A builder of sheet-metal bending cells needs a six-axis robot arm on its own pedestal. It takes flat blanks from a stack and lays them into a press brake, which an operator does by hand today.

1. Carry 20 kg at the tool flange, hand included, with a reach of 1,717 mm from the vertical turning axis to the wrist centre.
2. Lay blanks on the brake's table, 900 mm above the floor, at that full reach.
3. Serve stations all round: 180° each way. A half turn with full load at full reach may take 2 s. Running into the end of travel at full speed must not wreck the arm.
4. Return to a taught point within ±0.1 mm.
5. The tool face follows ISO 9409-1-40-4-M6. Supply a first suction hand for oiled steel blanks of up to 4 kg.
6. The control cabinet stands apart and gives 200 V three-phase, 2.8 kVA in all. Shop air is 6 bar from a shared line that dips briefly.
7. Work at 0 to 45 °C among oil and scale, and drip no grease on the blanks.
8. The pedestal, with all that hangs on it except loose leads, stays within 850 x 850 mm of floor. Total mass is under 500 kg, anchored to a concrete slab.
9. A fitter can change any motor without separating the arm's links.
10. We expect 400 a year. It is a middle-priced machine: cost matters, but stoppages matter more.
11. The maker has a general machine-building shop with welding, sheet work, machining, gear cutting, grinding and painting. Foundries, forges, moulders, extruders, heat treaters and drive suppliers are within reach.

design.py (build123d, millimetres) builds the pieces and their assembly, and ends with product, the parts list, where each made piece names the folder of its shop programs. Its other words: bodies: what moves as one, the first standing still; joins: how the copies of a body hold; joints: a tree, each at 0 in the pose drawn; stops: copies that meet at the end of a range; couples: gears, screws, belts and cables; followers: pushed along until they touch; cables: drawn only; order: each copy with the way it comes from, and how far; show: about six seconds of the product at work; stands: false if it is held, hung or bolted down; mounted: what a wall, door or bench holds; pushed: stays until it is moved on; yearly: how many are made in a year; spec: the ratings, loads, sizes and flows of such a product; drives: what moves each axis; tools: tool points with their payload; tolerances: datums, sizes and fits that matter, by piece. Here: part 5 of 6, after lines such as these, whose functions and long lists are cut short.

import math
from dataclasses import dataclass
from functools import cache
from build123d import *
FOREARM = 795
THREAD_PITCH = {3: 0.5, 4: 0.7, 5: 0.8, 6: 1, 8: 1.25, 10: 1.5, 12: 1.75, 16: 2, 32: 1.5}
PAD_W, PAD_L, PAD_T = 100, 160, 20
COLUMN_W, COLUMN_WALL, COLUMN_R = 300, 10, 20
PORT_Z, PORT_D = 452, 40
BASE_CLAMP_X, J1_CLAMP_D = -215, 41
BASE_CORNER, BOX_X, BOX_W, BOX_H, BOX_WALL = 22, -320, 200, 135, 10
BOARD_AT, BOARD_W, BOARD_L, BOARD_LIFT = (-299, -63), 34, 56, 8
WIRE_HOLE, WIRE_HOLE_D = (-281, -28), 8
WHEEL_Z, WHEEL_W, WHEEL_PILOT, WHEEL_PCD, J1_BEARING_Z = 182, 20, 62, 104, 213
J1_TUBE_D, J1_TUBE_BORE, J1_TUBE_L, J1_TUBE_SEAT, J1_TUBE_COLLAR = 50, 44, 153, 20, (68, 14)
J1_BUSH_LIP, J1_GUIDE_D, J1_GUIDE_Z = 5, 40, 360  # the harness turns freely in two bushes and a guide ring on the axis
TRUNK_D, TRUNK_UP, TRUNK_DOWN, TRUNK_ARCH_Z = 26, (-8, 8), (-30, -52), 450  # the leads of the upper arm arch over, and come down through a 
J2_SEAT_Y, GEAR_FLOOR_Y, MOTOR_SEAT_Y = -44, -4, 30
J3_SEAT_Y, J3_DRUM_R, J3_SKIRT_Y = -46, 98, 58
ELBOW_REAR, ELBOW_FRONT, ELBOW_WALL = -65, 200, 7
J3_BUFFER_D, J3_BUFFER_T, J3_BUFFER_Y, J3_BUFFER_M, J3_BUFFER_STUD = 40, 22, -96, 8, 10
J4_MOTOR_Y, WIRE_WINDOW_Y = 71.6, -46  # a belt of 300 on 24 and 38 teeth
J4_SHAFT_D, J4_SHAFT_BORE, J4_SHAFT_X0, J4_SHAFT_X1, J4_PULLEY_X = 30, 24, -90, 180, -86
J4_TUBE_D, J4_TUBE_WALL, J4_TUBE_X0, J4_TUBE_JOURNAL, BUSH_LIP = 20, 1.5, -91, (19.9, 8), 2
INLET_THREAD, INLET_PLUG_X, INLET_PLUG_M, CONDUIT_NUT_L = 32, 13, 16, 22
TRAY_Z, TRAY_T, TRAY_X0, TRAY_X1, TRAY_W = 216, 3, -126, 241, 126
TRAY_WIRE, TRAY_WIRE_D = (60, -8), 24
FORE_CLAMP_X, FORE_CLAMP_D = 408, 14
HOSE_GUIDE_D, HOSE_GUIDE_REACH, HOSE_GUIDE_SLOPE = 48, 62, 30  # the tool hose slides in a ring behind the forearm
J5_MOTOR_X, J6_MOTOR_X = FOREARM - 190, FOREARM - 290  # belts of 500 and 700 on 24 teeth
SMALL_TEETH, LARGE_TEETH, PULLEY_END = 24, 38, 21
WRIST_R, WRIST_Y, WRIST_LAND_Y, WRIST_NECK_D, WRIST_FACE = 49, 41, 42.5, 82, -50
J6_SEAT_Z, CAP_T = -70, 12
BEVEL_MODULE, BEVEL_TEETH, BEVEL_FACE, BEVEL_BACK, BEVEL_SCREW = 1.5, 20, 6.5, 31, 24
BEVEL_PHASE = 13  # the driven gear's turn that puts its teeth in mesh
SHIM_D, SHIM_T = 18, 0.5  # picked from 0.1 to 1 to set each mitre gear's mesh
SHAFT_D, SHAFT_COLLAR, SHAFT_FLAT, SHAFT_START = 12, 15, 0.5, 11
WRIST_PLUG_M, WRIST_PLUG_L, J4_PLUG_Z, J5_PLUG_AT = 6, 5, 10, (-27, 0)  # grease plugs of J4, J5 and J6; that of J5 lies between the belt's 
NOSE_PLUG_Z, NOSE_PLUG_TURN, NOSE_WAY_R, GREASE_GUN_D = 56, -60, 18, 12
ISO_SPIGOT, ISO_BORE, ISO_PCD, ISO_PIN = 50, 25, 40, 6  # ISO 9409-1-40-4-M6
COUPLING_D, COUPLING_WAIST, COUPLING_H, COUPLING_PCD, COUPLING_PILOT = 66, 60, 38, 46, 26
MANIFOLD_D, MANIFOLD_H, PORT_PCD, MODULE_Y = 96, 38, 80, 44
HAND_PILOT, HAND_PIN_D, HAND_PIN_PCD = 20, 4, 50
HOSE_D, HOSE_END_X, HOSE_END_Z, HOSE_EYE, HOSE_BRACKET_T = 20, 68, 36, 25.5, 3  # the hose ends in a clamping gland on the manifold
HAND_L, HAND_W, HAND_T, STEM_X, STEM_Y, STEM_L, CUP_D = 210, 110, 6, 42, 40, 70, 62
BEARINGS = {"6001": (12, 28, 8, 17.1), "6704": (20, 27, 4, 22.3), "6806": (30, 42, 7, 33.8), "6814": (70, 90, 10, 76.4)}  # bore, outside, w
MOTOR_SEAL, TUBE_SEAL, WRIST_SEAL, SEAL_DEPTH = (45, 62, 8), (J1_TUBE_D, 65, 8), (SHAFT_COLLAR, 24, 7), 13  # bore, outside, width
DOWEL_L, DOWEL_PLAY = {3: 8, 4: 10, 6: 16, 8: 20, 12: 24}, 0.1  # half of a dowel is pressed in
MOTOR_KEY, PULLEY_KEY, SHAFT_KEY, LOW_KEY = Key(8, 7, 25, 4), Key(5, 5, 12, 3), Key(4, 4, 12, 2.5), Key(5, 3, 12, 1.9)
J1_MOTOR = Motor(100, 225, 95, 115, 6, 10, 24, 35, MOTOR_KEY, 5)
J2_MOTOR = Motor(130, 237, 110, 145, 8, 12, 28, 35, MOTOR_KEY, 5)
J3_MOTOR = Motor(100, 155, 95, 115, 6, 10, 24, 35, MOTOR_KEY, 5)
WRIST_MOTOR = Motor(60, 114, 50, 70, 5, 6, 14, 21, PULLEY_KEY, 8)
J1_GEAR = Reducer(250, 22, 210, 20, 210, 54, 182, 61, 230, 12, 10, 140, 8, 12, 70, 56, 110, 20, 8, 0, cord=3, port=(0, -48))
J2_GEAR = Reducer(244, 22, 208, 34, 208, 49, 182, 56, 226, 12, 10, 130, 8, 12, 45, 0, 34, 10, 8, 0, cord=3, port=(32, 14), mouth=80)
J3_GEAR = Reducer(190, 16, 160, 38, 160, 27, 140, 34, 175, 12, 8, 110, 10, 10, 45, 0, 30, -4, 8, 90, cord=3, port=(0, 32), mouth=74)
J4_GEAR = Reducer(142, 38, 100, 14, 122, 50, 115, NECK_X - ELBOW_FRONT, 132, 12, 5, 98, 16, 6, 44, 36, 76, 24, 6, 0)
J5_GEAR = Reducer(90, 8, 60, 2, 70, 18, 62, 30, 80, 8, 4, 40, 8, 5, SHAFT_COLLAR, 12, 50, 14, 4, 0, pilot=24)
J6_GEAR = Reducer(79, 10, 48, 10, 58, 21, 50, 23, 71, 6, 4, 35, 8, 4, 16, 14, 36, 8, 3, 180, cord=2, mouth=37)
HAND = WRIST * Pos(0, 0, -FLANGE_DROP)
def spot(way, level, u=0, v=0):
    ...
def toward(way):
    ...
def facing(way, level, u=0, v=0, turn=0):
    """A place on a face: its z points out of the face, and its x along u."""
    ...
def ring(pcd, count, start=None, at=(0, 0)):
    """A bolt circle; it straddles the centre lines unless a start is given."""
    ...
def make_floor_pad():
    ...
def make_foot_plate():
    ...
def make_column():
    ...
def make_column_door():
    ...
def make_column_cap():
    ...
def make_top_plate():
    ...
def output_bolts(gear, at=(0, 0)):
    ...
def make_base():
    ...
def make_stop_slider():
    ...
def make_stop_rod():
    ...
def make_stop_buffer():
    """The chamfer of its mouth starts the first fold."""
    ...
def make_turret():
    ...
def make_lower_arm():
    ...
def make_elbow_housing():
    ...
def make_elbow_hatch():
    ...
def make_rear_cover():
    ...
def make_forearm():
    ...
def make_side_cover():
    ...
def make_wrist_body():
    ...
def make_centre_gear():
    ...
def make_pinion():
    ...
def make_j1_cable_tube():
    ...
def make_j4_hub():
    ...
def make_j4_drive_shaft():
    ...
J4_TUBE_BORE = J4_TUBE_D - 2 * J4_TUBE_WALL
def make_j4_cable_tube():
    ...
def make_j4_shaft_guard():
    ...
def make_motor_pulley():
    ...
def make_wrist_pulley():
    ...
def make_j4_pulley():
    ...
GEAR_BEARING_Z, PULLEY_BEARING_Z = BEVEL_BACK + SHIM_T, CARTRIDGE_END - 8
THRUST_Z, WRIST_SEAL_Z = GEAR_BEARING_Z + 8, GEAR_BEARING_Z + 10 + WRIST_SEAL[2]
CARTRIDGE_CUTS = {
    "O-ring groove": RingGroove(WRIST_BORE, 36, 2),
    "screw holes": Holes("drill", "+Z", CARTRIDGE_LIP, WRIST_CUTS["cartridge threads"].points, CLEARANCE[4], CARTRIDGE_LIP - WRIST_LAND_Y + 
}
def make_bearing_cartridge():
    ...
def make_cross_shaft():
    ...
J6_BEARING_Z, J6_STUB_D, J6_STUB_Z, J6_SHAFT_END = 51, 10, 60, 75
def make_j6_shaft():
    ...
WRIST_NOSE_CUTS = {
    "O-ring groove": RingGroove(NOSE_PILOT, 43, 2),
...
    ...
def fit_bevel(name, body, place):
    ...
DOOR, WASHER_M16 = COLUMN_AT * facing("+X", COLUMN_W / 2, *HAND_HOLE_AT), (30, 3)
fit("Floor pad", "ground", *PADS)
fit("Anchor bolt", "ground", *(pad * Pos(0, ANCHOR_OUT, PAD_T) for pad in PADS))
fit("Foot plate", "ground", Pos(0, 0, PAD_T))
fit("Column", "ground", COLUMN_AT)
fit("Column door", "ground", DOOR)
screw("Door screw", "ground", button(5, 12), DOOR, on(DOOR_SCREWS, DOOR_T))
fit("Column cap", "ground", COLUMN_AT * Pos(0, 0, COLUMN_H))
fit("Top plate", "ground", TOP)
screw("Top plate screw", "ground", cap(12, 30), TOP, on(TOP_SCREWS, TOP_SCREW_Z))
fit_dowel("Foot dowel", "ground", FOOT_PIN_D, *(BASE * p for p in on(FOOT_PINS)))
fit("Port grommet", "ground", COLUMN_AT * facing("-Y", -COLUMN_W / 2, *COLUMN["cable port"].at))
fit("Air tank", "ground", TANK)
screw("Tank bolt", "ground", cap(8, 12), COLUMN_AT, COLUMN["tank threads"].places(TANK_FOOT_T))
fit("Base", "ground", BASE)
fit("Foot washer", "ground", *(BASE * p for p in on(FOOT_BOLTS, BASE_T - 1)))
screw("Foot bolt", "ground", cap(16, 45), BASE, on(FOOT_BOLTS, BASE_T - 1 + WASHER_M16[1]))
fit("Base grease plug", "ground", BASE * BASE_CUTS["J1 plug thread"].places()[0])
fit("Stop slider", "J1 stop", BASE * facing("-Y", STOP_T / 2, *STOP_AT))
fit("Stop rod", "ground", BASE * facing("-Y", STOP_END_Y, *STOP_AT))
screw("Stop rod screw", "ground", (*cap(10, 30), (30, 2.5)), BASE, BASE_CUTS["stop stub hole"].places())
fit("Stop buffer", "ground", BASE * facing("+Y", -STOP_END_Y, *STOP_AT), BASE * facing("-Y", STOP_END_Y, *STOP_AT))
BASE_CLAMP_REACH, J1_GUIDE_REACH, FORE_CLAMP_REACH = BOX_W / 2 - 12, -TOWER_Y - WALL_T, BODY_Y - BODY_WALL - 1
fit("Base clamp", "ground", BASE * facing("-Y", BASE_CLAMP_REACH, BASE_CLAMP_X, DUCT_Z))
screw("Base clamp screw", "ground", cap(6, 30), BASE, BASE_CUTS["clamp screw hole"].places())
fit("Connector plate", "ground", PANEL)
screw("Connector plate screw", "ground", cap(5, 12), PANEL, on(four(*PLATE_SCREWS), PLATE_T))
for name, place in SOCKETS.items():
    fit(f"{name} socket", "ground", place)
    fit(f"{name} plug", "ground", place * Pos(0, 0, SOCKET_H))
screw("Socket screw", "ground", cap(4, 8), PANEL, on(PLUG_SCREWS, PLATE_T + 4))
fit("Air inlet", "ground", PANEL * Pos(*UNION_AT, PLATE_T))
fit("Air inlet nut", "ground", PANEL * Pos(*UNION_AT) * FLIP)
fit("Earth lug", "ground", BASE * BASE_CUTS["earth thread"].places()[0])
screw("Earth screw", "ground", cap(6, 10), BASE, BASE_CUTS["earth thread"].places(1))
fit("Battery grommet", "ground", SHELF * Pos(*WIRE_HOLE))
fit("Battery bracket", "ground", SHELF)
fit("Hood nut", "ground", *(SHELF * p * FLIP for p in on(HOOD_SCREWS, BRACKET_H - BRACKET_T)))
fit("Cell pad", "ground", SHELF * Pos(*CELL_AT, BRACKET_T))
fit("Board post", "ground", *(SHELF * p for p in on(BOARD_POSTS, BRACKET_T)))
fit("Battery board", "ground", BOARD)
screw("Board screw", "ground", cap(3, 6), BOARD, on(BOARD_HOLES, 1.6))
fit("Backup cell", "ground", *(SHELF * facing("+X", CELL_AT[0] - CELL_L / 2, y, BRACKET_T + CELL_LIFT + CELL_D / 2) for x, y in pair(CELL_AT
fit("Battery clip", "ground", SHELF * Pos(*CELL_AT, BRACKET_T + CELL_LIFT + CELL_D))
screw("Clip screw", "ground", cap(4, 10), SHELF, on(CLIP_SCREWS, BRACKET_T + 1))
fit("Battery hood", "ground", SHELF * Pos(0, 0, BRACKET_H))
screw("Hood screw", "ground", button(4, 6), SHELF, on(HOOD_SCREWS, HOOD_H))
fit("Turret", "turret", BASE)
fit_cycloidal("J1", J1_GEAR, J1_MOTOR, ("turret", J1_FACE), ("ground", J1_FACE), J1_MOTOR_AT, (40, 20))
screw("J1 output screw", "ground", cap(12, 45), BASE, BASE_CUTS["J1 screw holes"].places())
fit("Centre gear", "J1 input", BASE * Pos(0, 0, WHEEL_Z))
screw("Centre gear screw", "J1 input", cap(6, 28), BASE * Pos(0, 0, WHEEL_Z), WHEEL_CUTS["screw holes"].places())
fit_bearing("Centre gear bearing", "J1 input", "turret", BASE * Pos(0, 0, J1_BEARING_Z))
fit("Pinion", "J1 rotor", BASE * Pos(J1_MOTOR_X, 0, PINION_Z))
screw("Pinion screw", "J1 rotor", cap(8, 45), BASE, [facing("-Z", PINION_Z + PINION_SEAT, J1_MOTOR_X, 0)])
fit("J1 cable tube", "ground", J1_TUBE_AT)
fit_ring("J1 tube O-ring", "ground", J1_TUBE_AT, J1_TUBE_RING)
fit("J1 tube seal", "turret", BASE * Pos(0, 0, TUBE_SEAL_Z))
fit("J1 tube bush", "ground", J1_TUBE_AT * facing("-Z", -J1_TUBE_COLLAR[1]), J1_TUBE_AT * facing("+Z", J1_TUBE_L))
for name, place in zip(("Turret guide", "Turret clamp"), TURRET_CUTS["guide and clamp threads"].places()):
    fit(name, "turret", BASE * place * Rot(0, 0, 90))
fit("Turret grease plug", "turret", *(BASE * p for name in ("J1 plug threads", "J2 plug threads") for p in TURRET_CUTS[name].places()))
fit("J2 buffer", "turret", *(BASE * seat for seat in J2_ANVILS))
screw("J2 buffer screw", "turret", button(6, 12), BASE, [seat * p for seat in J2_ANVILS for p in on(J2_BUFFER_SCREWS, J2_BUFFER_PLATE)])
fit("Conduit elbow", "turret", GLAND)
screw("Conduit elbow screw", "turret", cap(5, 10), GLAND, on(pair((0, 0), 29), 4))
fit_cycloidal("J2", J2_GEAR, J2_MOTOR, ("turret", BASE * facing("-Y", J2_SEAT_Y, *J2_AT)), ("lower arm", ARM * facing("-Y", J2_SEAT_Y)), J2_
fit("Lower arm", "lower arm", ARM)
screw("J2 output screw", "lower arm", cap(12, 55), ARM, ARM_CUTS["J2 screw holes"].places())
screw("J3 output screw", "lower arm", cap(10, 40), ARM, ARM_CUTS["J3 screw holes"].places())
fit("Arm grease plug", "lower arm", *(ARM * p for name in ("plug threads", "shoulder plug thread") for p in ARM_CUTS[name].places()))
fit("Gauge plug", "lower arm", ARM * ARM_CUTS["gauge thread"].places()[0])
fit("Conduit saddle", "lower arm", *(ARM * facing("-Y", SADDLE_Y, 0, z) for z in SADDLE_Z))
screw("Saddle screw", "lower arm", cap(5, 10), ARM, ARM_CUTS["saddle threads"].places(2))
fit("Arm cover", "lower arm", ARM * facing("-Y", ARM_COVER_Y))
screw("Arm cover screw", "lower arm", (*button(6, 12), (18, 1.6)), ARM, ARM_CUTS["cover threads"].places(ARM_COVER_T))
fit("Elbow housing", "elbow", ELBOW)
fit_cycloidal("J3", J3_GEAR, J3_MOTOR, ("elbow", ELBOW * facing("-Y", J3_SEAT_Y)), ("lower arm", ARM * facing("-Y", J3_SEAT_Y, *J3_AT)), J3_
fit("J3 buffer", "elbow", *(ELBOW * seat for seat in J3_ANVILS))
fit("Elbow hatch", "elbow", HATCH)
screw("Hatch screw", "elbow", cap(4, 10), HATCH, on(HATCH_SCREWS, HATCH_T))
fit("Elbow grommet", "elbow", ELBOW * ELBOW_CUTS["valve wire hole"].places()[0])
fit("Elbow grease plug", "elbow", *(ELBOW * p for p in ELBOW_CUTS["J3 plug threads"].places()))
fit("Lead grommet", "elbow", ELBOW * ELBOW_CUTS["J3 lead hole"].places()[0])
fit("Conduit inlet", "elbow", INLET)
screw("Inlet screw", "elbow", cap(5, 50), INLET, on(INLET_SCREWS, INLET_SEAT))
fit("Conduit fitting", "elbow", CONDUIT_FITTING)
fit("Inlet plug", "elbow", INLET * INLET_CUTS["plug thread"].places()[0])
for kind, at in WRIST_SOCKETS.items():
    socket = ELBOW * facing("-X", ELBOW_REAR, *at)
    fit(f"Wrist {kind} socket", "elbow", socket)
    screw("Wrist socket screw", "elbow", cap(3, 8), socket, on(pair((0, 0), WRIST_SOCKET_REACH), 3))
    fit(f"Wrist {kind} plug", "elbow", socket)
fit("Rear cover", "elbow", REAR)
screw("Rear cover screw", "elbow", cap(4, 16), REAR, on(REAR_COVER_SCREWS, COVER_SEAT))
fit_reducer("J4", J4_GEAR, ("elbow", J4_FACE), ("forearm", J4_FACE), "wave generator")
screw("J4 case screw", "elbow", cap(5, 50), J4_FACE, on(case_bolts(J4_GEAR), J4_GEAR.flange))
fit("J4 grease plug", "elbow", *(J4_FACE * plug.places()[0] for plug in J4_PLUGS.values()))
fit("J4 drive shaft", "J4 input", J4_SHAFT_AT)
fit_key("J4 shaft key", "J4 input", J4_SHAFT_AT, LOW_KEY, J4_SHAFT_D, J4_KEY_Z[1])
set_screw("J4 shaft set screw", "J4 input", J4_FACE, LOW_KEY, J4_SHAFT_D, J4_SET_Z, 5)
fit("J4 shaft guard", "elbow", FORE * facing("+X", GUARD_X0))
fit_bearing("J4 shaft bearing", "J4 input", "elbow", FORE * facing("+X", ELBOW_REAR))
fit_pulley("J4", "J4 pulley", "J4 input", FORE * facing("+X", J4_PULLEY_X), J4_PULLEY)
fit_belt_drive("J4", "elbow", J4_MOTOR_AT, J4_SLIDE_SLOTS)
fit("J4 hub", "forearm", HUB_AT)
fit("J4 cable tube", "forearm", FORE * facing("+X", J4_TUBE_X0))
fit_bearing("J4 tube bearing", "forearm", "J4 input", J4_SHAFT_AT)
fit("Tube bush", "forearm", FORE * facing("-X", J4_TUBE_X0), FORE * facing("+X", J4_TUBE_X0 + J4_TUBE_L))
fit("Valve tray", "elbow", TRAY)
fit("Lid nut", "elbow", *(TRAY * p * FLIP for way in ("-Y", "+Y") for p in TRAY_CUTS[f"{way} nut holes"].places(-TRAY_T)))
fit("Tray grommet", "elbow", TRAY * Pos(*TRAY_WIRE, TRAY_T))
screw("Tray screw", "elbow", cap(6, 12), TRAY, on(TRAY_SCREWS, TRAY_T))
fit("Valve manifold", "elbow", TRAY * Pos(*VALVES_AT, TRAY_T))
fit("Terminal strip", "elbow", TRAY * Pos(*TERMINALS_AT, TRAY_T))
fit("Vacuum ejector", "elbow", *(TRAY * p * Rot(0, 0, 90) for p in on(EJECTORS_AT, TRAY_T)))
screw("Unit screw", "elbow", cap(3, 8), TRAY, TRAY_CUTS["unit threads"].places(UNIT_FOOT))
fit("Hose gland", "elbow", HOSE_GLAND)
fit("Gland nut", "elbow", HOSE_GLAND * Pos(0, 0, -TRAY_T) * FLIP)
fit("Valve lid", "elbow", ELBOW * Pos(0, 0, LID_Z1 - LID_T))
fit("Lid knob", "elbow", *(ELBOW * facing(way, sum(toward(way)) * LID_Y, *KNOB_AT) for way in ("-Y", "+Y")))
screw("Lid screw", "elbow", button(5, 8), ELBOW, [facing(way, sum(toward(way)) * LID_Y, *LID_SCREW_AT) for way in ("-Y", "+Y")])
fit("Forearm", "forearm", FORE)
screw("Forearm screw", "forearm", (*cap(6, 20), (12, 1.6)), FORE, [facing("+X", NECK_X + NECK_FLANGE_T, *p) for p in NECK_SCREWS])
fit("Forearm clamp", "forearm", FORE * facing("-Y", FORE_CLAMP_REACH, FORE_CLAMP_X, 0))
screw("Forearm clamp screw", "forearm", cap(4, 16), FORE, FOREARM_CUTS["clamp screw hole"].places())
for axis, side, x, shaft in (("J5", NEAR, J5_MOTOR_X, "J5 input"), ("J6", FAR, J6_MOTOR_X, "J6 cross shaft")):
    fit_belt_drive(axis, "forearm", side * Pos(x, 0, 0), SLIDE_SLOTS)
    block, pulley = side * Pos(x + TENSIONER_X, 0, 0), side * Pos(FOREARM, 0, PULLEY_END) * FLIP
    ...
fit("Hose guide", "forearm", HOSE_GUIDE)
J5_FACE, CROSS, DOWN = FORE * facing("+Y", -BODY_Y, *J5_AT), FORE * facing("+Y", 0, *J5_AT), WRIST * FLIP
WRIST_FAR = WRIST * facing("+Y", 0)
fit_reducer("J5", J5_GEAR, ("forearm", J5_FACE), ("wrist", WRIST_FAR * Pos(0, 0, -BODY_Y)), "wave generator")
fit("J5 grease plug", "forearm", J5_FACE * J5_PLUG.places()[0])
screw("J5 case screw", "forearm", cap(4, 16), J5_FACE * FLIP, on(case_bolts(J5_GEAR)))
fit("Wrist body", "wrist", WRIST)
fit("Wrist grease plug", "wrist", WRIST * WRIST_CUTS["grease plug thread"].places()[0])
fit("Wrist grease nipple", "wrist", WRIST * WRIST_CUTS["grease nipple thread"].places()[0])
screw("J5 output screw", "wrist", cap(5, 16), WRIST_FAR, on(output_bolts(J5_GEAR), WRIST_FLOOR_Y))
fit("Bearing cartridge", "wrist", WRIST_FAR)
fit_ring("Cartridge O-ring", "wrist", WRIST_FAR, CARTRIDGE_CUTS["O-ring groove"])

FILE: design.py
fit("Cross shaft seal", "wrist", WRIST_FAR * Pos(0, 0, WRIST_SEAL_Z - WRIST_SEAL[2]))
screw("Cartridge screw", "wrist", cap(4, 25), WRIST_FAR, CARTRIDGE_CUTS["screw holes"].places())
fit_bearing("Support bearing", "wrist", "forearm", WRIST_FAR * Pos(0, 0, WRIST_LAND_Y))

# J6
J6_FACE, FLANGE = DOWN * Pos(0, 0, -J6_SEAT_Z), HAND * FLIP
fit("Cross shaft", "J6 cross shaft", CROSS)
fit_bearing("Cross shaft bearing", "J6 cross shaft", "wrist", CROSS * Pos(0, 0, GEAR_BEARING_Z), CROSS * Pos(0, 0, PULLEY_BEARING_Z))
fit_bevel("Driving", "J6 cross shaft", CROSS)
J6_INPUT = DOWN * Rot(0, 0, BEVEL_PHASE)
fit("J6 shaft", "J6 input", J6_INPUT)
fit_bearing("J6 shaft bearing", "J6 input", "wrist", DOWN * Pos(0, 0, GEAR_BEARING_Z), DOWN * Pos(0, 0, J6_BEARING_Z))
fit_bevel("Driven", "J6 input", J6_INPUT)
NOSE = DOWN * Rot(0, 0, NOSE_PLUG_TURN)
fit("Wrist nose", "wrist", NOSE)
fit("Nose grease plug", "wrist", NOSE * NOSE_OUTLET["grease plug thread"].places()[0])
fit_ring("Nose O-ring", "wrist", DOWN, WRIST_NOSE_CUTS["O-ring groove"])
fit_reducer("J6", J6_GEAR, ("wrist", J6_FACE), ("hand", J6_FACE), "wave generator", BEVEL_PHASE)
screw("J6 end screw", "J6 input", cap(4, 10), J6_FACE, [Pos(0, 0, J6_GEAR.cam_end)])
fit("Nose cap", "wrist", DOWN * Pos(0, 0, CAP_Z))
screw("J6 case screw", "wrist", cap(4, 45), DOWN * Pos(0, 0, CAP_Z), NOSE_CAP_CUTS["screw holes"].places())
fit("Tool flange", "hand", FLANGE)
screw("Flange screw", "hand", cap(4, 14), FLANGE, TOOL_FLANGE_CUTS["screw holes"].places())
fit("J6 grease plug", "hand", FLANGE * TOOL_FLANGE_CUTS["grease plug thread"].places()[0])

# hand
MANIFOLD_AT = FLANGE * Pos(0, 0, COUPLING_H)
HAND_PLATE, MODULE = MANIFOLD_AT * Pos(0, 0, MANIFOLD_H), MANIFOLD_AT * facing("+Y", MODULE_Y, 0, MANIFOLD_H / 2)
fit("Flange dowel", "hand", FLANGE * Pos(ISO_PCD / 2, 0, -6))
fit("Tool coupling", "hand", FLANGE)
screw("Coupling screw", "hand", cap(6, 20), FLANGE, COUPLING_CUTS["screw holes"].places())
fit("Hand manifold", "hand", MANIFOLD_AT)
fit_dowel("Hand dowel", "hand", HAND_PIN_D, MANIFOLD_AT * Pos(*HAND_PIN[0]) * FLIP, HAND_PLATE * Pos(*HAND_PIN[0]))
fit("Hose fitting", "hand", *(MANIFOLD_AT * p for p in MANIFOLD_CUTS["hose ports"].places()))
fit("Cup fitting", "hand", *(MANIFOLD_AT * p for p in MANIFOLD_CUTS["cup ports"].places()))
fit("Hose bracket", "hand", MANIFOLD_AT * FLIP)
screw("Hose bracket screw", "hand", cap(5, 12), MANIFOLD_AT, MANIFOLD_CUTS["hose bracket thread"].places(HOSE_BRACKET_T))
HAND_GLAND = MANIFOLD_AT * facing("+X", HOSE_END_X + 2 * HOSE_BRACKET_T, 0, -HOSE_END_Z)
fit("Hose gland", "hand", HAND_GLAND)
fit("Gland nut", "hand", HAND_GLAND * Pos(0, 0, -HOSE_BRACKET_T) * FLIP)
fit("Signal module", "hand", MODULE)
screw("Module screw", "hand", cap(3, 16), MANIFOLD_AT, MANIFOLD_CUTS["module threads"].places(10))
fit("Hand plate", "hand", HAND_PLATE)
screw("Hand screw", "hand", cap(6, 55), HAND_PLATE, on(ring(COUPLING_PCD, 4, 0), HAND_T))
fit("Cup stem", "hand", *(HAND_PLATE * Pos(u, v, HAND_T) * Rot(0, 0, 180 * (u < 0)) for u, v in STEMS))
fit("Stem nut", "hand", *(HAND_PLATE * p * FLIP for p in on(STEMS)))
fit("Suction cup", "hand", *(HAND_PLATE * p for p in on(STEMS, HAND_T + STEM_L)))


def copies(name, piece):
    return [place * piece for body, place in FITTED[name]]


def screws(name):
    standard, m, length, *washer = SCREWS[name]
    return copies(name, make_set_screw(m, length) if standard == "ISO4026" else make_screw(standard, m, length, *washer))


if __name__ == "__main__":
    assembly = Compound(children=[
        *copies("Floor pad", make_floor_pad()),  # Floor pad
        *copies("Anchor bolt", make_screw("ISO4017", 16, PAD_T + WASHER_M16[1], WASHER_M16)),  # Anchor bolt
        *copies("Foot plate", make_foot_plate()),  # Foot plate
        *copies("Column", make_column()),  # Column
        *copies("Column door", make_column_door()),  # Column door
        *screws("Door screw"),  # Door screw
        *copies("Column cap", make_column_cap()),  # Column cap
        *copies("Top plate", make_top_plate()),  # Top plate
        *screws("Top plate screw"),  # Top plate screw
        *copies("Foot dowel", make_dowel(DOWELS["Foot dowel"])),  # Foot dowel
        *copies("Port grommet", make_grommet(PORT_D, COLUMN_WALL, 26)),  # Port grommet
        *copies("Air tank", make_air_tank()),  # Air tank
        *screws("Tank bolt"),  # Tank bolt
        *copies("Base", make_base()),  # Base
        *screws("Foot bolt"),  # Foot bolt
        *copies("Foot washer", make_sleeve(17, *WASHER_M16)),  # Foot washer
        *copies("Base grease plug", make_hex_plug(10, 8, 14, 7)),  # Base grease plug
        *copies("Stop slider", make_stop_slider()),  # Stop slider
        *copies("Stop rod", make_stop_rod()),  # Stop rod
        *screws("Stop rod screw"),  # Stop rod screw
        *copies("Stop buffer", make_stop_buffer()),  # Stop buffer
        *copies("Base clamp", make_cable_clamp(J1_CLAMP_D, BASE_CLAMP_REACH, 6)),  # Base clamp
        *screws("Base clamp screw"),  # Base clamp screw
        *copies("Connector plate", make_connector_plate()),  # Connector plate
        *screws("Connector plate screw"),  # Connector plate screw
        *copies("Power socket", make_socket("Power")),  # Power socket
        *copies("Power plug", make_plug("Power")),  # Power plug
        *copies("Encoder socket", make_socket("Encoder")),  # Encoder socket
        *copies("Encoder plug", make_plug("Encoder")),  # Encoder plug
        *screws("Socket screw"),  # Socket screw
        *copies("Air inlet", make_air_union()),  # Air inlet
        *copies("Air inlet nut", make_nut(17, 4, UNION_D)),  # Air inlet nut
        *copies("Earth lug", make_sleeve(6.4, 14, 1)),  # Earth lug
        *screws("Earth screw"),  # Earth screw
        *copies("Battery grommet", make_grommet(WIRE_HOLE_D, BOX_WALL + 1, 4)),  # Battery grommet
        *copies("Battery bracket", make_battery_bracket()),  # Battery bracket
        *copies("Hood nut", make_clinch_nut(4)),  # Hood nut
        *copies("Cell pad", make_cell_pad()),  # Cell pad
        *copies("Board post", make_board_post()),  # Board post
        *copies("Battery board", make_battery_board()),  # Battery board
        *screws("Board screw"),  # Board screw
        *copies("Backup cell", make_cell()),  # Backup cell
        *copies("Battery clip", make_battery_clip()),  # Battery clip
        *screws("Clip screw"),  # Clip screw
        *copies("Battery hood", make_battery_hood()),  # Battery hood
        *screws("Hood screw"),  # Hood screw
        *copies("Turret", make_turret()),  # Turret
        *copies("J1 reducer case", make_reducer_case(J1_GEAR)),  # J1 reducer case
        *copies("J1 reducer output", make_reducer_output(J1_GEAR)),  # J1 reducer output
        *copies("J1 input gear", make_j1_input()),  # J1 input gear
        *copies("J1 O-ring", make_o_ring(*RINGS["J1 O-ring"])),  # J1 O-ring
        *copies("J1 port ring", make_o_ring(*RINGS["J1 port ring"])),  # J1 port ring
        *copies("J1 dowel", make_dowel(DOWELS["J1 dowel"])),  # J1 dowel
        *screws("J1 case screw"),  # J1 case screw
        *copies("J1 motor", make_stator(J1_MOTOR)),  # J1 motor
        *copies("J1 brake", make_brake(J1_MOTOR)),  # J1 brake
        *copies("J1 encoder", make_encoder(J1_MOTOR)),  # J1 encoder
        *copies("J1 rotor", make_rotor(J1_MOTOR)),  # J1 rotor
        *copies("J1 key", make_key(KEYS["J1 key"])),  # J1 key
        *copies("J1 lip seal", make_lip_seal(*MOTOR_SEAL)),  # J1 lip seal
        *screws("J1 motor screw"),  # J1 motor screw
        *screws("J1 output screw"),  # J1 output screw
        *copies("Centre gear", make_centre_gear()),  # Centre gear
        *screws("Centre gear screw"),  # Centre gear screw
        *copies("Centre gear bearing inner ring", make_inner_ring("6814")),  # Centre gear bearing inner ring
        *copies("Centre gear bearing outer ring", make_outer_ring("6814")),  # Centre gear bearing outer ring
        *copies("Pinion", make_pinion()),  # Pinion
        *screws("Pinion screw"),  # Pinion screw
        *copies("J1 cable tube", make_j1_cable_tube()),  # J1 cable tube
        *copies("J1 tube O-ring", make_o_ring(*RINGS["J1 tube O-ring"])),  # J1 tube O-ring
        *copies("J1 tube seal", make_lip_seal(*TUBE_SEAL)),  # J1 tube seal
        *copies("J1 tube bush", make_tube_bush(J1_TUBE_BORE, J1_TUBE_D, J1_BUSH_LIP)),  # J1 tube bush
        *copies("Turret guide", make_cable_clamp(J1_GUIDE_D, J1_GUIDE_REACH, 6, CLAMP_STUD)),  # Turret guide
        *copies("Turret clamp", make_cable_clamp(TRUNK_D, J1_GUIDE_REACH + TRUNK_DOWN[1], 6, CLAMP_STUD)),  # Turret clamp
        *copies("Turret grease plug", make_hex_plug(10, 8, 14, 7)),  # Turret grease plug
        *copies("J2 buffer", make_j2_buffer()),  # J2 buffer
        *screws("J2 buffer screw"),  # J2 buffer screw
        *copies("Conduit elbow", make_conduit_elbow()),  # Conduit elbow
        *screws("Conduit elbow screw"),  # Conduit elbow screw
        *copies("J2 reducer case", make_reducer_case(J2_GEAR)),  # J2 reducer case
        *copies("J2 reducer output", make_reducer_output(J2_GEAR)),  # J2 reducer output
        *copies("J2 input gear", make_keyed_input(J2_GEAR, J2_MOTOR, J2_SEAT_Y)),  # J2 input gear

        *copies("J2 O-ring", make_o_ring(*RINGS["J2 O-ring"])),  # J2 O-ring
        *copies("J2 port ring", make_o_ring(*RINGS["J2 port ring"])),  # J2 port ring
        *copies("J2 dowel", make_dowel(DOWELS["J2 dowel"])),  # J2 dowel
        *screws("J2 case screw"),  # J2 case screw
        *copies("J2 motor", make_stator(J2_MOTOR)),  # J2 motor
        *copies("J2 brake", make_brake(J2_MOTOR)),  # J2 brake
        *copies("J2 encoder", make_encoder(J2_MOTOR)),  # J2 encoder
        *copies("J2 rotor", make_rotor(J2_MOTOR)),  # J2 rotor
        *copies("J2 key", make_key(KEYS["J2 key"])),  # J2 key
        *copies("J2 lip seal", make_lip_seal(*MOTOR_SEAL)),  # J2 lip seal
        *screws("J2 motor screw"),  # J2 motor screw
        *screws("J2 draw screw"),  # J2 draw screw
        *copies("Lower arm", make_lower_arm()),  # Lower arm
        *screws("J2 output screw"),  # J2 output screw
        *screws("J3 output screw"),  # J3 output screw
        *copies("Arm grease plug", make_hex_plug(10, 8, 14, 7)),  # Arm grease plug
        *copies("Gauge plug", make_hex_plug(6, 8, 19, 6)),  # Gauge plug
        *copies("Conduit saddle", make_saddle()),  # Conduit saddle
        *screws("Saddle screw"),  # Saddle screw
        *copies("Arm cover", make_arm_cover()),  # Arm cover
        *screws("Arm cover screw"),  # Arm cover screw
        *copies("Elbow housing", make_elbow_housing()),  # Elbow housing
        *copies("J3 reducer case", make_reducer_case(J3_GEAR)),  # J3 reducer case
        *copies("J3 reducer output", make_reducer_output(J3_GEAR)),  # J3 reducer output
        *copies("J3 input gear", make_keyed_input(J3_GEAR, J3_MOTOR, J3_SEAT_Y)),  # J3 input gear
        *copies("J3 O-ring", make_o_ring(*RINGS["J3 O-ring"])),  # J3 O-ring
        *copies("J3 port ring", make_o_ring(*RINGS["J3 port ring"])),  # J3 port ring
        *copies("J3 dowel", make_dowel(DOWELS["J3 dowel"])),  # J3 dowel
        *screws("J3 case screw"),  # J3 case screw
        *copies("J3 motor", make_stator(J3_MOTOR)),  # J3 motor
        *copies("J3 brake", make_brake(J3_MOTOR)),  # J3 brake
        *copies("J3 encoder", make_encoder(J3_MOTOR)),  # J3 encoder
        *copies("J3 rotor", make_rotor(J3_MOTOR)),  # J3 rotor
        *copies("J3 key", make_key(KEYS["J3 key"])),  # J3 key
        *copies("J3 lip seal", make_lip_seal(*MOTOR_SEAL)),  # J3 lip seal
        *screws("J3 motor screw"),  # J3 motor screw
        *screws("J3 draw screw"),  # J3 draw screw
        *copies("Elbow grease plug", make_hex_plug(10, 8, 14, 7)),  # Elbow grease plug
        *copies("J3 buffer", make_j3_buffer()),  # J3 buffer
        *copies("Elbow hatch", make_elbow_hatch()),  # Elbow hatch
        *screws("Hatch screw"),  # Hatch screw
        *copies("Elbow grommet", make_grommet(TRAY_WIRE_D, ELBOW_WALL, 18)),  # Elbow grommet
        *copies("Lead grommet", make_grommet(20, ELBOW_WALL, 15)),  # Lead grommet
        *copies("Conduit inlet", make_conduit_inlet()),  # Conduit inlet
        *screws("Inlet screw"),  # Inlet screw
        *copies("Conduit fitting", make_conduit_fitting()),  # Conduit fitting
        *copies("Inlet plug", make_socket_plug(INLET_PLUG_M, 10, 22, 8)),  # Inlet plug
        *copies("Wrist power socket", make_wrist_socket()),  # Wrist power socket
        *copies("Wrist encoder socket", make_wrist_socket()),  # Wrist encoder socket
        *screws("Wrist socket screw"),  # Wrist socket screw
        *copies("Wrist power plug", make_wrist_plug()),  # Wrist power plug
        *copies("Wrist encoder plug", make_wrist_plug()),  # Wrist encoder plug
        *copies("Rear cover", make_rear_cover()),  # Rear cover
        *screws("Rear cover screw"),  # Rear cover screw
        *copies("J4 reducer case", make_reducer_case(J4_GEAR)),  # J4 reducer case
        *copies("J4 reducer output", make_reducer_output(J4_GEAR)),  # J4 reducer output
        *copies("J4 wave generator", make_j4_wave_generator()),  # J4 wave generator
        *screws("J4 case screw"),  # J4 case screw
        *copies("J4 dowel", make_dowel(DOWELS["J4 dowel"])),  # J4 dowel
        *copies("J4 grease plug", make_socket_plug(WRIST_PLUG_M, WRIST_PLUG_L, 10, 3)),  # J4 grease plug
        *copies("J4 drive shaft", make_j4_drive_shaft()),  # J4 drive shaft
        *copies("J4 shaft key", make_key(KEYS["J4 shaft key"])),  # J4 shaft key
        *copies("J4 shaft guard", make_j4_shaft_guard()),  # J4 shaft guard
        *screws("J4 shaft set screw"),  # J4 shaft set screw
        *copies("J4 shaft bearing inner ring", make_inner_ring("6806")),  # J4 shaft bearing inner ring
        *copies("J4 shaft bearing outer ring", make_outer_ring("6806")),  # J4 shaft bearing outer ring
        *copies("J4 pulley", make_j4_pulley()),  # J4 pulley
        *copies("J4 pulley key", make_key(KEYS["J4 pulley key"])),  # J4 pulley key
        *screws("J4 pulley set screw"),  # J4 pulley set screw
        *copies("J4 motor", make_stator(WRIST_MOTOR)),  # J4 motor
        *copies("J4 brake", make_brake(WRIST_MOTOR)),  # J4 brake
        *copies("J4 encoder", make_encoder(WRIST_MOTOR)),  # J4 encoder
        *copies("J4 rotor", make_rotor(WRIST_MOTOR)),  # J4 rotor
        *copies("J4 key", make_key(KEYS["J4 key"])),  # J4 key
        *copies("J4 motor slide", make_j4_motor_slide()),  # J4 motor slide
        *screws("J4 motor screw"),  # J4 motor screw
        *screws("J4 slide screw"),  # J4 slide screw
        *copies("Motor pulley", make_motor_pulley()),  # Motor pulley
        *screws("J4 motor set screw"),  # J4 motor set screw
        *copies("J4 belt", make_belt(J4_MOTOR_Y, LARGE_TEETH)),  # J4 belt
        *copies("J4 hub", make_j4_hub()),  # J4 hub
        *copies("J4 cable tube", make_j4_cable_tube()),  # J4 cable tube
        *copies("Tube bush", make_tube_bush(J4_TUBE_BORE, J4_TUBE_JOURNAL[0], BUSH_LIP)),  # Tube bush
        *copies("J4 tube bearing inner ring", make_inner_ring("6704")),  # J4 tube bearing inner ring
        *copies("J4 tube bearing outer ring", make_outer_ring("6704")),  # J4 tube bearing outer ring
        *copies("Valve tray", make_valve_tray()),  # Valve tray
        *copies("Lid nut", make_clinch_nut(5)),  # Lid nut
        *copies("Tray grommet", make_grommet(TRAY_WIRE_D, TRAY_T, 18)),  # Tray grommet
        *screws("Tray screw"),  # Tray screw
        *copies("Valve manifold", make_valve_manifold()),  # Valve manifold
        *copies("Terminal strip", make_terminal_strip()),  # Terminal strip
        *copies("Vacuum ejector", make_ejector()),  # Vacuum ejector
        *screws("Unit screw"),  # Unit screw
        *copies("Hose gland", make_hose_gland()),  # Hose gland
        *copies("Gland nut", make_nut(32, 6, 25)),  # Gland nut
        *copies("Valve lid", make_valve_lid()),  # Valve lid
        *copies("Lid knob", make_lid_knob()),  # Lid knob
        *screws("Lid screw"),  # Lid screw
        *copies("Forearm", make_forearm()),  # Forearm
        *screws("Forearm screw"),  # Forearm screw
        *copies("Forearm clamp", make_cable_clamp(FORE_CLAMP_D, FORE_CLAMP_REACH, 4)),  # Forearm clamp
        *screws("Forearm clamp screw"),  # Forearm clamp screw
        *copies("J5 motor", make_stator(WRIST_MOTOR)),  # J5 motor
        *copies("J5 brake", make_brake(WRIST_MOTOR)),  # J5 brake
        *copies("J5 encoder", make_encoder(WRIST_MOTOR)),  # J5 encoder
        *copies("J5 rotor", make_rotor(WRIST_MOTOR)),  # J5 rotor
        *copies("J5 key", make_key(KEYS["J5 key"])),  # J5 key
        *copies("Motor slide", make_motor_slide()),  # Motor slide
        *screws("J5 motor screw"),  # J5 motor screw
        *screws("J5 slide screw"),  # J5 slide screw
        *screws("J5 motor set screw"),  # J5 motor set screw
        *copies("J5 belt", make_belt(FOREARM - J5_MOTOR_X, SMALL_TEETH)),  # J5 belt
        *copies("Belt tensioner", make_belt_tensioner()),  # Belt tensioner
        *screws("J5 tensioner screw"),  # J5 tensioner screw
        *screws("J5 adjuster screw"),  # J5 adjuster screw
        *copies("Wrist pulley", make_wrist_pulley()),  # Wrist pulley
        *screws("J5 pulley set screw"),  # J5 pulley set screw
        *copies("J5 pulley key", make_key(KEYS["J5 pulley key"])),  # J5 pulley key
        *copies("Side cover", make_side_cover()),  # Side cover
        *screws("Side cover screw"),  # Side cover screw
        *copies("Hose guide", make_cable_clamp(HOSE_GUIDE_D, HOSE_GUIDE_REACH, 4, HOSE_GUIDE_STUD)),  # Hose guide
        *copies("J6 motor", make_stator(WRIST_MOTOR)),  # J6 motor
        *copies("J6 brake", make_brake(WRIST_MOTOR)),  # J6 brake
        *copies("J6 encoder", make_encoder(WRIST_MOTOR)),  # J6 encoder
        *copies("J6 rotor", make_rotor(WRIST_MOTOR)),  # J6 rotor
        *copies("J6 key", make_key(KEYS["J6 key"])),  # J6 key
        *screws("J6 motor screw"),  # J6 motor screw
        *screws("J6 slide screw"),  # J6 slide screw
        *screws("J6 motor set screw"),  # J6 motor set screw
        *copies("J6 belt", make_belt(FOREARM - J6_MOTOR_X, SMALL_TEETH)),  # J6 belt
        *screws("J6 tensioner screw"),  # J6 tensioner screw
        *screws("J6 adjuster screw"),  # J6 adjuster screw
        *screws("J6 pulley set screw"),  # J6 pulley set screw
        *copies("J6 pulley key", make_key(KEYS["J6 pulley key"])),  # J6 pulley key
        *copies("J5 reducer case", make_reducer_case(J5_GEAR)),  # J5 reducer case
        *copies("J5 reducer output", make_reducer_output(J5_GEAR)),  # J5 reducer output
        *copies("J5 wave generator", make_j5_wave_generator()),  # J5 wave generator
        *screws("J5 case screw"),  # J5 case screw
        *copies("J5 dowel", make_dowel(DOWELS["J5 dowel"])),  # J5 dowel
        *copies("J5 grease plug", make_socket_plug(WRIST_PLUG_M, WRIST_PLUG_L, 10, 3)),  # J5 grease plug
        *copies("Wrist body", make_wrist_body()),  # Wrist body
        *copies("Wrist grease plug", make_socket_plug(WRIST_PLUG_M, WRIST_PLUG_L, 10, 3)),  # Wrist grease plug
        *copies("Wrist grease nipple", make_grease_nipple()),  # Wrist grease nipple
        *screws("J5 output screw"),  # J5 output screw
        *copies("Bearing cartridge", make_bearing_cartridge()),  # Bearing cartridge
        *copies("Cartridge O-ring", make_o_ring(*RINGS["Cartridge O-ring"])),  # Cartridge O-ring
        *copies("Cross shaft seal", make_lip_seal(*WRIST_SEAL)),  # Cross shaft seal
        *screws("Cartridge screw"),  # Cartridge screw
        *copies("Support bearing inner ring", make_inner_ring("6814")),  # Support bearing inner ring
        *copies("Support bearing outer ring", make_outer_ring("6814")),  # Support bearing outer ring
        *copies("Cross shaft", make_cross_shaft()),  # Cross shaft
        *copies("Cross shaft bearing inner ring", make_inner_ring("6001")),  # Cross shaft bearing inner ring
        *copies("Cross shaft bearing outer ring", make_outer_ring("6001")),  # Cross shaft bearing outer ring
        *copies("Driving bevel gear", make_bevel_gear()),  # Driving bevel gear
        *copies("Driving gear key", make_key(KEYS["Driving gear key"])),  # Driving gear key
        *copies("Gear shim", make_sleeve(SHAFT_D + 0.1, SHIM_D, SHIM_T, 0.1)),  # Gear shim
        *screws("Driving gear set screw"),  # Driving gear set screw
        *copies("J6 shaft", make_j6_shaft()),  # J6 shaft
        *copies("J6 shaft bearing inner ring", make_inner_ring("6001")),  # J6 shaft bearing inner ring
        *copies("J6 shaft bearing outer ring", make_outer_ring("6001")),  # J6 shaft bearing outer ring
        *copies("Driven bevel gear", make_bevel_gear()),  # Driven bevel gear
        *copies("Driven gear key", make_key(KEYS["Driven gear key"])),  # Driven gear key
        *screws("Driven gear set screw"),  # Driven gear set screw
        *copies("Wrist nose", make_wrist_nose()),  # Wrist nose
        *copies("Nose grease plug", make_socket_plug(WRIST_PLUG_M, WRIST_PLUG_L, 10, 3)),  # Nose grease plug
        *copies("Nose O-ring", make_o_ring(*RINGS["Nose O-ring"])),  # Nose O-ring
        *copies("J6 reducer case", make_reducer_case(J6_GEAR)),  # J6 reducer case
        *copies("J6 reducer output", make_reducer_output(J6_GEAR)),  # J6 reducer output
        *copies("J6 wave generator", make_j6_wave_generator()),  # J6 wave generator
        *copies("J6 O-ring", make_o_ring(*RINGS["J6 O-ring"])),  # J6 O-ring
        *copies("J6 dowel", make_dowel(DOWELS["J6 dowel"])),  # J6 dowel
        *screws("J6 end screw"),  # J6 end screw
        *copies("Nose cap", make_nose_cap()),  # Nose cap
        *screws("J6 case screw"),  # J6 case screw
        *copies("Tool flange", make_tool_flange()),  # Tool flange
        *screws("Flange screw"),  # Flange screw
        *copies("J6 grease plug", make_socket_plug(WRIST_PLUG_M, WRIST_PLUG_L, 10, 3)),  # J6 grease plug
        *copies("Flange dowel", make_dowel(ISO_PIN, 12)),  # Flange dowel
        *copies("Tool coupling", make_tool_coupling()),  # Tool coupling
        *screws("Coupling screw"),  # Coupling screw
        *copies("Hand manifold", make_hand_manifold()),  # Hand manifold
        *copies("Hand dowel", make_dowel(DOWELS["Hand dowel"])),  # Hand dowel
        *copies("Hose fitting", make_air_fitting()),  # Hose fitting
        *copies("Cup fitting", make_air_fitting()),  # Cup fitting
        *copies("Hose bracket", make_hose_bracket()),  # Hose bracket
        *screws("Hose bracket screw"),  # Hose bracket screw
        *copies("Signal module", make_signal_module()),  # Signal module
        *screws("Module screw"),  # Module screw
        *copies("Hand plate", make_hand_plate()),  # Hand plate
        *screws("Hand screw"),  # Hand screw
        *copies("Cup stem", make_cup_stem()),  # Cup stem
        *copies("Stem nut", make_nut(16, 5, 10)),  # Stem nut
        *copies("Suction cup", make_suction_cup()),  # Suction cup
    ])


# ================================================================ the product
RED, BLACK = "#e0201f paint", "black paint"
IRON, DUCTILE, A356, AL, S235, DC01, C45, CASE_STEEL = ("cast iron", "ductile iron", "aluminium A356", "aluminium 6061-T6", "mild steel S235", "steel DC01", "steel C45", "case-hardening steel 16MnCr5")
ALLOY_STEEL = "alloy steel 42CrMo4"  # bright bar, quenched and tempered as sold
MADE = {
    "Floor pad": (S235, BLACK), "Foot plate": (S235, BLACK), "Column": (S235, BLACK), "Column door": (DC01, BLACK), "Column cap": (S235, BLACK), "Top plate": (S235, BLACK),
    "Base": (IRON, RED), "Stop slider": (C45, "zinc steel"), "Stop rod": (ALLOY_STEEL, "blackened steel"), "Stop buffer": (AL, "aluminium"),
    "Connector plate": (S235, RED), "Battery bracket": (DC01, BLACK), "Battery hood": (DC01, RED), "Battery clip": (DC01, BLACK), "Battery board": ("FR4", "green plastic"),
    "Turret": (DUCTILE, RED), "Centre gear": (CASE_STEEL, "steel"), "Pinion": (CASE_STEEL, "steel"), "J1 cable tube": (C45, "blackened steel"),
    "Lower arm": (DUCTILE, RED), "Arm cover": (DC01, RED),
    "Elbow housing": (A356, RED), "Rear cover": (A356, RED), "Elbow hatch": (DC01, RED), "Conduit inlet": (AL, RED), "J4 hub": (AL, "aluminium"), "J4 shaft guard": (AL, "aluminium"), "J4 drive shaft": (C45, "blackened steel"),
    "J4 cable tube": (S235, "blackened steel"), "J4 pulley": (AL, "aluminium"), "J4 motor slide": (S235, "zinc steel"), "Valve tray": (DC01, BLACK), "Valve lid": (DC01, RED),
    "Forearm": (A356, RED), "Side cover": (A356, RED), "Motor slide": (S235, "zinc steel"), "Belt tensioner": (S235, "zinc steel"), "Motor pulley": (AL, "aluminium"), "Wrist pulley": (AL, "aluminium"),
    "Wrist body": (A356, RED), "Bearing cartridge": (C45, "blackened steel"), "Cross shaft": (C45, "steel"), "J6 shaft": (C45, "steel"), "Wrist nose": (AL, RED), "Nose cap": (AL, RED),
    "Tool flange": (C45, "blackened steel"), "Tool coupling": (AL, "aluminium"), "Hand manifold": (AL, "aluminium"), "Hand plate": (AL, "aluminium"), "Hose bracket": (DC01, "zinc steel"),
}
pieces = {name: {"folder": name.lower().replace(" ", "_"), "material": material, "finish": finish} for name, (material, finish) in MADE.items()}
pieces |= {name: {"bought": f"{standard} M{m}x{length}"} for name, (standard, m, length, *washer) in SCREWS.items()}
pieces |= {name: {"bought": f"ORING {bore:g}x{cord}", "material": "rubber NBR"} for name, (bore, cord) in RINGS.items()}
pieces |= {name: {"bought": f"ISO2338 {d}x{DOWEL_L[d]}"} for name, d in DOWELS.items()}
for name in ("J2 output screw", "J4 case screw"):  # touched up in the arm's paint
    pieces[name]["finish"] = RED


def buy(names, bought, material, finish, grams, *threads):
    for name in names.split(", "):
        pieces[name] = {"bought": bought, "material": material, "finish": finish, "grams": grams, **({"threads": list(threads)} if threads else {})}


def thread(male, m, start, end, pitch=None):
    return {"male": male, "d": m, "pitch": pitch or THREAD_PITCH[m], "from": list(start), "to": list(end)}


def stud(m, length, pitch=None):
    return thread(True, m, (0, 0, 0), (0, 0, -length), pitch)


def tapped(points, m, z0, z1):
    return [thread(False, m, (u, v, z0), (u, v, z1)) for u, v in points]


MOTORS = {"J1": ("2 kW 6.4 N m", 8, 8500), "J2": ("3 kW 9.8 N m", 12, 13000), "J3": ("1 kW 3.2 N m", 4, 5200),
          **{axis: ("400 W 1.27 N m", 1.5, 1900) for axis in ("J4", "J5", "J6")}}  # rating, brake, grams
for axis, (rating, brake, grams) in MOTORS.items():
    unit = f"{axis} AC servo motor {rating}, 200 V, 5000 rpm, with 24 V brake {brake} N m and absolute encoder"
    buy(f"{axis} motor", unit, "steel", BLACK, round(0.52 * grams))
    buy(f"{axis} rotor", unit, "steel", "steel", round(0.25 * grams), *(tapped([(0, 0)], 8, J1_MOTOR.reach, J1_MOTOR.reach - DRAW_THREAD) if axis in ("J1", "J2", "J3") else ()))
    buy(f"{axis} brake", unit, "steel", BLACK, round(0.18 * grams))
    buy(f"{axis} encoder", unit, "aluminium", "dark grey plastic", round(0.05 * grams))

REDUCERS = {  # sizes, name, grams, the name and threads of its input
    "J1": (J1_GEAR, "hollow cycloidal reducer size 100, ratio 36.75, 980 N m, with angular-contact main bearings and output seal", 19500, "input gear", tapped(ring(WHEEL_PCD, 6), 6, J1_INPUT_Z, J1_INPUT_Z + J1_INPUT_T)),
    "J2": (J2_GEAR, "cycloidal reducer size 125, ratio 161, 1225 N m, with angular-contact main bearings and output seal", 17400, "input gear", []),
    "J3": (J3_GEAR, "cycloidal reducer size 40, ratio 153, 412 N m, with angular-contact main bearings and output seal", 9300, "input gear", []),
    "J4": (J4_GEAR, "sealed hollow strain wave reducer size 32, ratio 50, with crossed roller bearing for a moment of 580 N m", 3600, "wave generator",
           [thread(False, 4, (J4_GEAR.hub / 2, 0, J4_SET_Z), (LOW_KEY.top(J4_SHAFT_D), 0, J4_SET_Z))]),
    "J5": (J5_GEAR, "strain wave reducer size 20, ratio 80, with input shaft, crossed roller bearing and seals", 1100, "wave generator", []),
    "J6": (J6_GEAR, "strain wave reducer size 17, ratio 50, with Oldham coupling, crossed roller bearing and output seal", 680, "wave generator", []),
}
CASE_PLUGS = {"J4": J4_PLUGS.values(), "J5": [J5_PLUG]}
for axis, (gear, unit, grams, input_name, threads) in REDUCERS.items():
    ports = [thread(False, f.d, spot(f.way, f.level, *f.points[0]), spot(f.way, f.level, *f.points[0]) - toward(f.way) * min(f.depth, 9)) for f in CASE_PLUGS.get(axis, ())]
    share = 0.03 if axis in ("J2", "J3") else 0.12  # of the input
    buy(f"{axis} reducer case", unit, "steel", "steel" if axis in ("J1", "J5") else RED, round(0.4 * grams), *ports)
    buy(f"{axis} reducer output", unit, "steel", "steel", round((0.6 - share) * grams), *tapped(output_bolts(gear), gear.out_screw, gear.front, gear.front - output_thread(gear)))
    buy(f"{axis} {input_name}", unit, "steel", "blackened steel", round(share * grams), *threads)

pieces |= {"Hood nut": {"bought": "CLINCH M4"}, "Lid nut": {"bought": "CLINCH M5"}, "Stem nut": {"bought": "ISO4035 M10"}, "Foot washer": {"bought": "ISO7089 M16"}}
pieces["Flange dowel"] = {"bought": f"ISO2338 {ISO_PIN}x12"}
for name, size, grams in (("Centre gear bearing", "6814", 140), ("Support bearing", "6814", 140), ("J4 shaft bearing", "6806", 26), ("J4 tube bearing", "6704", 6),
                          ("Cross shaft bearing", "6001", 22), ("J6 shaft bearing", "6001", 22)):  # all are greased for life
    for which, share in (("inner", 0.35), ("outer", 0.65)):
        buy(f"{name} {which} ring", "sealed ball bearing {}-2RS C3, {} x {} x {}".format(size, *BEARINGS[size]), "bearing steel 100Cr6", "steel", round(share * grams, 1))
for name, key in KEYS.items():
    buy(name, f"parallel key DIN 6885 A {key.w} x {key.h} x {key.length}", C45, "steel", round(0.0073 * key.w * key.h * key.length, 1))
for names, seal, rubber, grams in (("J1 lip seal, J2 lip seal, J3 lip seal", MOTOR_SEAL, "FKM", 22), ("J1 tube seal", TUBE_SEAL, "NBR", 21), ("Cross shaft seal", WRIST_SEAL, "NBR", 4)):
    buy(names, "radial lip seal {} x {} x {}".format(*seal), f"rubber {rubber}", "black rubber", grams)
buy("Gear shim", f"shim ring DIN 988 {SHAFT_D} x {SHIM_D} x {SHIM_T}", "spring steel", "steel", 0.6)
buy("Forearm screw", "socket cap screw M6 x 20, class 12.9, with captive washer 12", "steel", RED, 8, stud(6, 18.4))
buy("Stop rod screw", "socket cap screw M10 x 30, class 8.8, with captive washer 30", "steel", "zinc steel", 41, stud(10, 27.5))
buy("Arm cover screw", "button head screw M6 x 12 with captive washer 18", "steel", "zinc steel", 7, stud(6, 10.4))
for axis, length in (("J4", 300), ("J5", 500), ("J6", 700)):
    buy(f"{axis} belt", f"toothed belt HTD 5M, {length} long, 9 wide", "rubber CR", "black rubber", round(length / 25))
buy("Driving bevel gear", "mitre bevel gear, module 1.5, 20 teeth, hardened, driving", CASE_STEEL, "steel", 50, thread(False, 4, (12, 0, BEVEL_SCREW), (SHAFT_KEY.top(SHAFT_D), 0, BEVEL_SCREW)))
buy("Driven bevel gear", "mitre bevel gear, module 1.5, 20 teeth, hardened, driven", CASE_STEEL, "steel", 50, thread(False, 4, (12, 0, BEVEL_SCREW), (SHAFT_KEY.top(SHAFT_D), 0, BEVEL_SCREW)))
buy("Base grease plug, Turret grease plug, Arm grease plug, Elbow grease plug", "screw plug M10 with collar", "steel", "zinc steel", 12, stud(10, 8))
buy("J4 grease plug, J5 grease plug, Wrist grease plug, Nose grease plug, J6 grease plug", "socket screw plug M6 with collar", "steel", "zinc steel", 2.5, stud(WRIST_PLUG_M, WRIST_PLUG_L))
buy("Wrist grease nipple", "grease nipple DIN 71412 A M6", "steel", "zinc steel", 3, stud(WRIST_PLUG_M, WRIST_PLUG_L))
buy("Gauge plug", "screw plug M6 with wide collar", "steel", "zinc steel", 15, stud(6, 8))
buy("Inlet plug", "socket screw plug M16 with collar", "steel", RED, 22, stud(INLET_PLUG_M, 10))
buy("Base clamp", "cushioned cable clamp 41 on a spacer, tapped M6", "steel", "zinc steel", 75, *tapped([(0, 0)], 6, 0, 15))
buy("Turret clamp", "cushioned cable clamp 26 on a spacer, M6 stud", "steel", "zinc steel", 35, stud(6, CLAMP_STUD))
buy("Turret guide", "split cable guide ring 40 with polyamide liner, on a spacer, M6 stud", "steel", "zinc steel", 80, stud(6, CLAMP_STUD))
buy("Hose guide", "split hose guide ring 48 with polyamide liner, on a spacer, M4 stud", "steel", "black paint", 55, stud(4, HOSE_GUIDE_STUD))
buy("Forearm clamp", "cushioned cable clamp 14 on a spacer, tapped M4", "steel", "zinc steel", 22, *tapped([(0, 0)], 4, 0, 10))
buy("Tube bush", "flanged cable bush for a tube of bore 17", "PA6", "black plastic", 1)
buy("J1 tube bush", "flanged cable bush for a tube of bore 44", "PA6", "black plastic", 4)
buy("J2 buffer", "urethane stop buffer 80 x 42 x 25, 95 Shore A, bonded to a steel plate", "steel", RED, 195)
buy("J3 buffer", "urethane stop buffer 40 x 20, 95 Shore A, bonded to a steel disc, M8 stud", "steel", RED, 52, stud(J3_BUFFER_M, J3_BUFFER_STUD))
buy("Anchor bolt", "concrete screw anchor 16 x 130, hexagon head with captive washer", "steel", "zinc steel", 85)
buy("Port grommet", "grommet for a hole of 40", "rubber EPDM", "black rubber", 12)
buy("Lead grommet", "grommet for a hole of 20", "rubber EPDM", "black rubber", 3)
buy("Tray grommet, Elbow grommet", "grommet for a hole of 24", "rubber EPDM", "black rubber", 3)
buy("Cell pad", "self-adhesive foam pad 28 x 30 x 3", "foam", "black rubber", 1)
buy("Battery grommet", "grommet for a hole of 8", "rubber EPDM", "black rubber", 1)
buy("Air tank", "air receiver 4 litres, 10 bar, with feet and drain cock", "steel", "#d8d8dc paint", 4200)
buy("Power socket", "panel socket size 16B, 12 poles 40 A, 12 poles 10 A and earth, 400 V, keyed", "aluminium", "grey paint", 290)
buy("Encoder socket", "panel socket size 6B, 55 poles and earth, 10 A, keyed", "aluminium", "grey paint", 160)
buy("Power plug", "latching plug size 16B, 12 poles 40 A, 12 poles 10 A and earth, 400 V, side entry", "aluminium", "grey paint", 460)
buy("Encoder plug", "latching plug size 6B, 55 poles and earth, 10 A, side entry", "aluminium", "grey paint", 280)
for kind, poles in (("power", "10 poles 10 A 400 V and leading earth"), ("encoder", "14 poles 2 A 30 V and screen")):
    buy(f"Wrist {kind} socket", f"sealed flanged round socket 22, {poles}, keyed", "PA6", "black plastic", 18)
    buy(f"Wrist {kind} plug", f"sealed round bayonet plug 22, {poles}", "PA6", "black plastic", 16)
buy("Air inlet", "push-in bulkhead union for tube 6, M12 x 1", "brass C360", "brass", 28, stud(UNION_D, 14, 1))
buy("Air inlet nut", "lock nut M12 x 1", "brass C360", "brass", 5, thread(False, UNION_D, (0, 0, 0), (0, 0, 4), 1))
buy("Hose fitting, Cup fitting", "push-in air fitting M5", "brass C360", "brass", 9, stud(5, 5))
buy("Earth lug", "ring cable lug M6", "copper", "zinc steel", 1)
buy("Backup cell", "lithium cell pack 1/2 AA 3.6 V 1.2 Ah in a shrink sleeve, with lead and plug", "steel", "purple plastic", 12)
buy("Board post", "hexagon spacer M3 x 8, male and female", "brass C360", "brass", 2, stud(3, 8), *tapped([(0, 0)], 3, BOARD_LIFT, BOARD_LIFT - 6))
buy("Conduit elbow", "flanged conduit elbow 90 degrees, size 34", "PA6", "black plastic", 70)
buy("Conduit fitting", "straight conduit fitting size 34, M32 x 1.5, with seal and strain relief", "PA6", "black plastic", 30, stud(INLET_THREAD, CONDUIT_STUD))
buy("Conduit saddle", "conduit saddle clamp 34", "steel", "zinc steel", 30)
buy("Valve manifold", "manifold with four solenoid valves 24 V 1 W", "aluminium", "aluminium", 480)
buy("Vacuum ejector", "vacuum ejector with check valve, blow-off port and vacuum switch 24 V", "PBT-GF30", "light grey plastic", 140)
buy("Terminal strip", "terminal strip, 18 poles", "PA6", "grey plastic", 110)
buy("Hose gland", "clamping hose gland M25 x 1.5 for a hose of 20, with strain relief for 200 N", "PA6", "black plastic", 20, stud(25, 11, 1.5))
buy("Gland nut", "lock nut M25 x 1.5", "PA6", "black plastic", 5, thread(False, 25, (0, 0, 0), (0, 0, 6), 1.5))
buy("Lid knob", "thumb screw M5 x 8", "acetal (POM)", "white plastic", 8, stud(5, 8))
buy("Signal module", "tool signal connector module, 8 poles", "aluminium", "aluminium", 35)
buy("Cup stem", "sprung suction cup stem M10, stroke 15, with side port and barbed nipple", "steel", "zinc steel", 75, stud(10, 14))
buy("Suction cup", "flat suction cup 60 with a tread for oiled sheet", "rubber NBR", "#1c2748 rubber", 10)

def named(*names):
    """The copies of those pieces; a name that ends in its number is one copy."""
    return [c for name in names for c in ([f"{name}-{k + 1}" for k in range(len(FITTED[name]))] if name in FITTED else [name])]


def place_of(copy):
    name, _, number = copy.rpartition("-")
    return FITTED[name][int(number) - 1][1]


def point(frame, x=0, y=0, z=0):
    return [round(v, 4) for v in (frame * Pos(x, y, z)).position]


def heading(frame, x=0, y=0, z=1):
    return [round(v, 6) for v in ((frame * Pos(x, y, z)).position - frame.position).normalized()]


bodies = {"ground": []}
for name, fitted in FITTED.items():
    for copy, (body, place) in zip(named(name), fitted):
        bodies.setdefault(body, []).append(copy)


def hinge(name, on, moves, frame, limits=None):
    return {"name": name, "type": "hinge", "on": on, "moves": moves, "at": point(frame), "axis": heading(frame), **({"range": limits} if limits else {})}
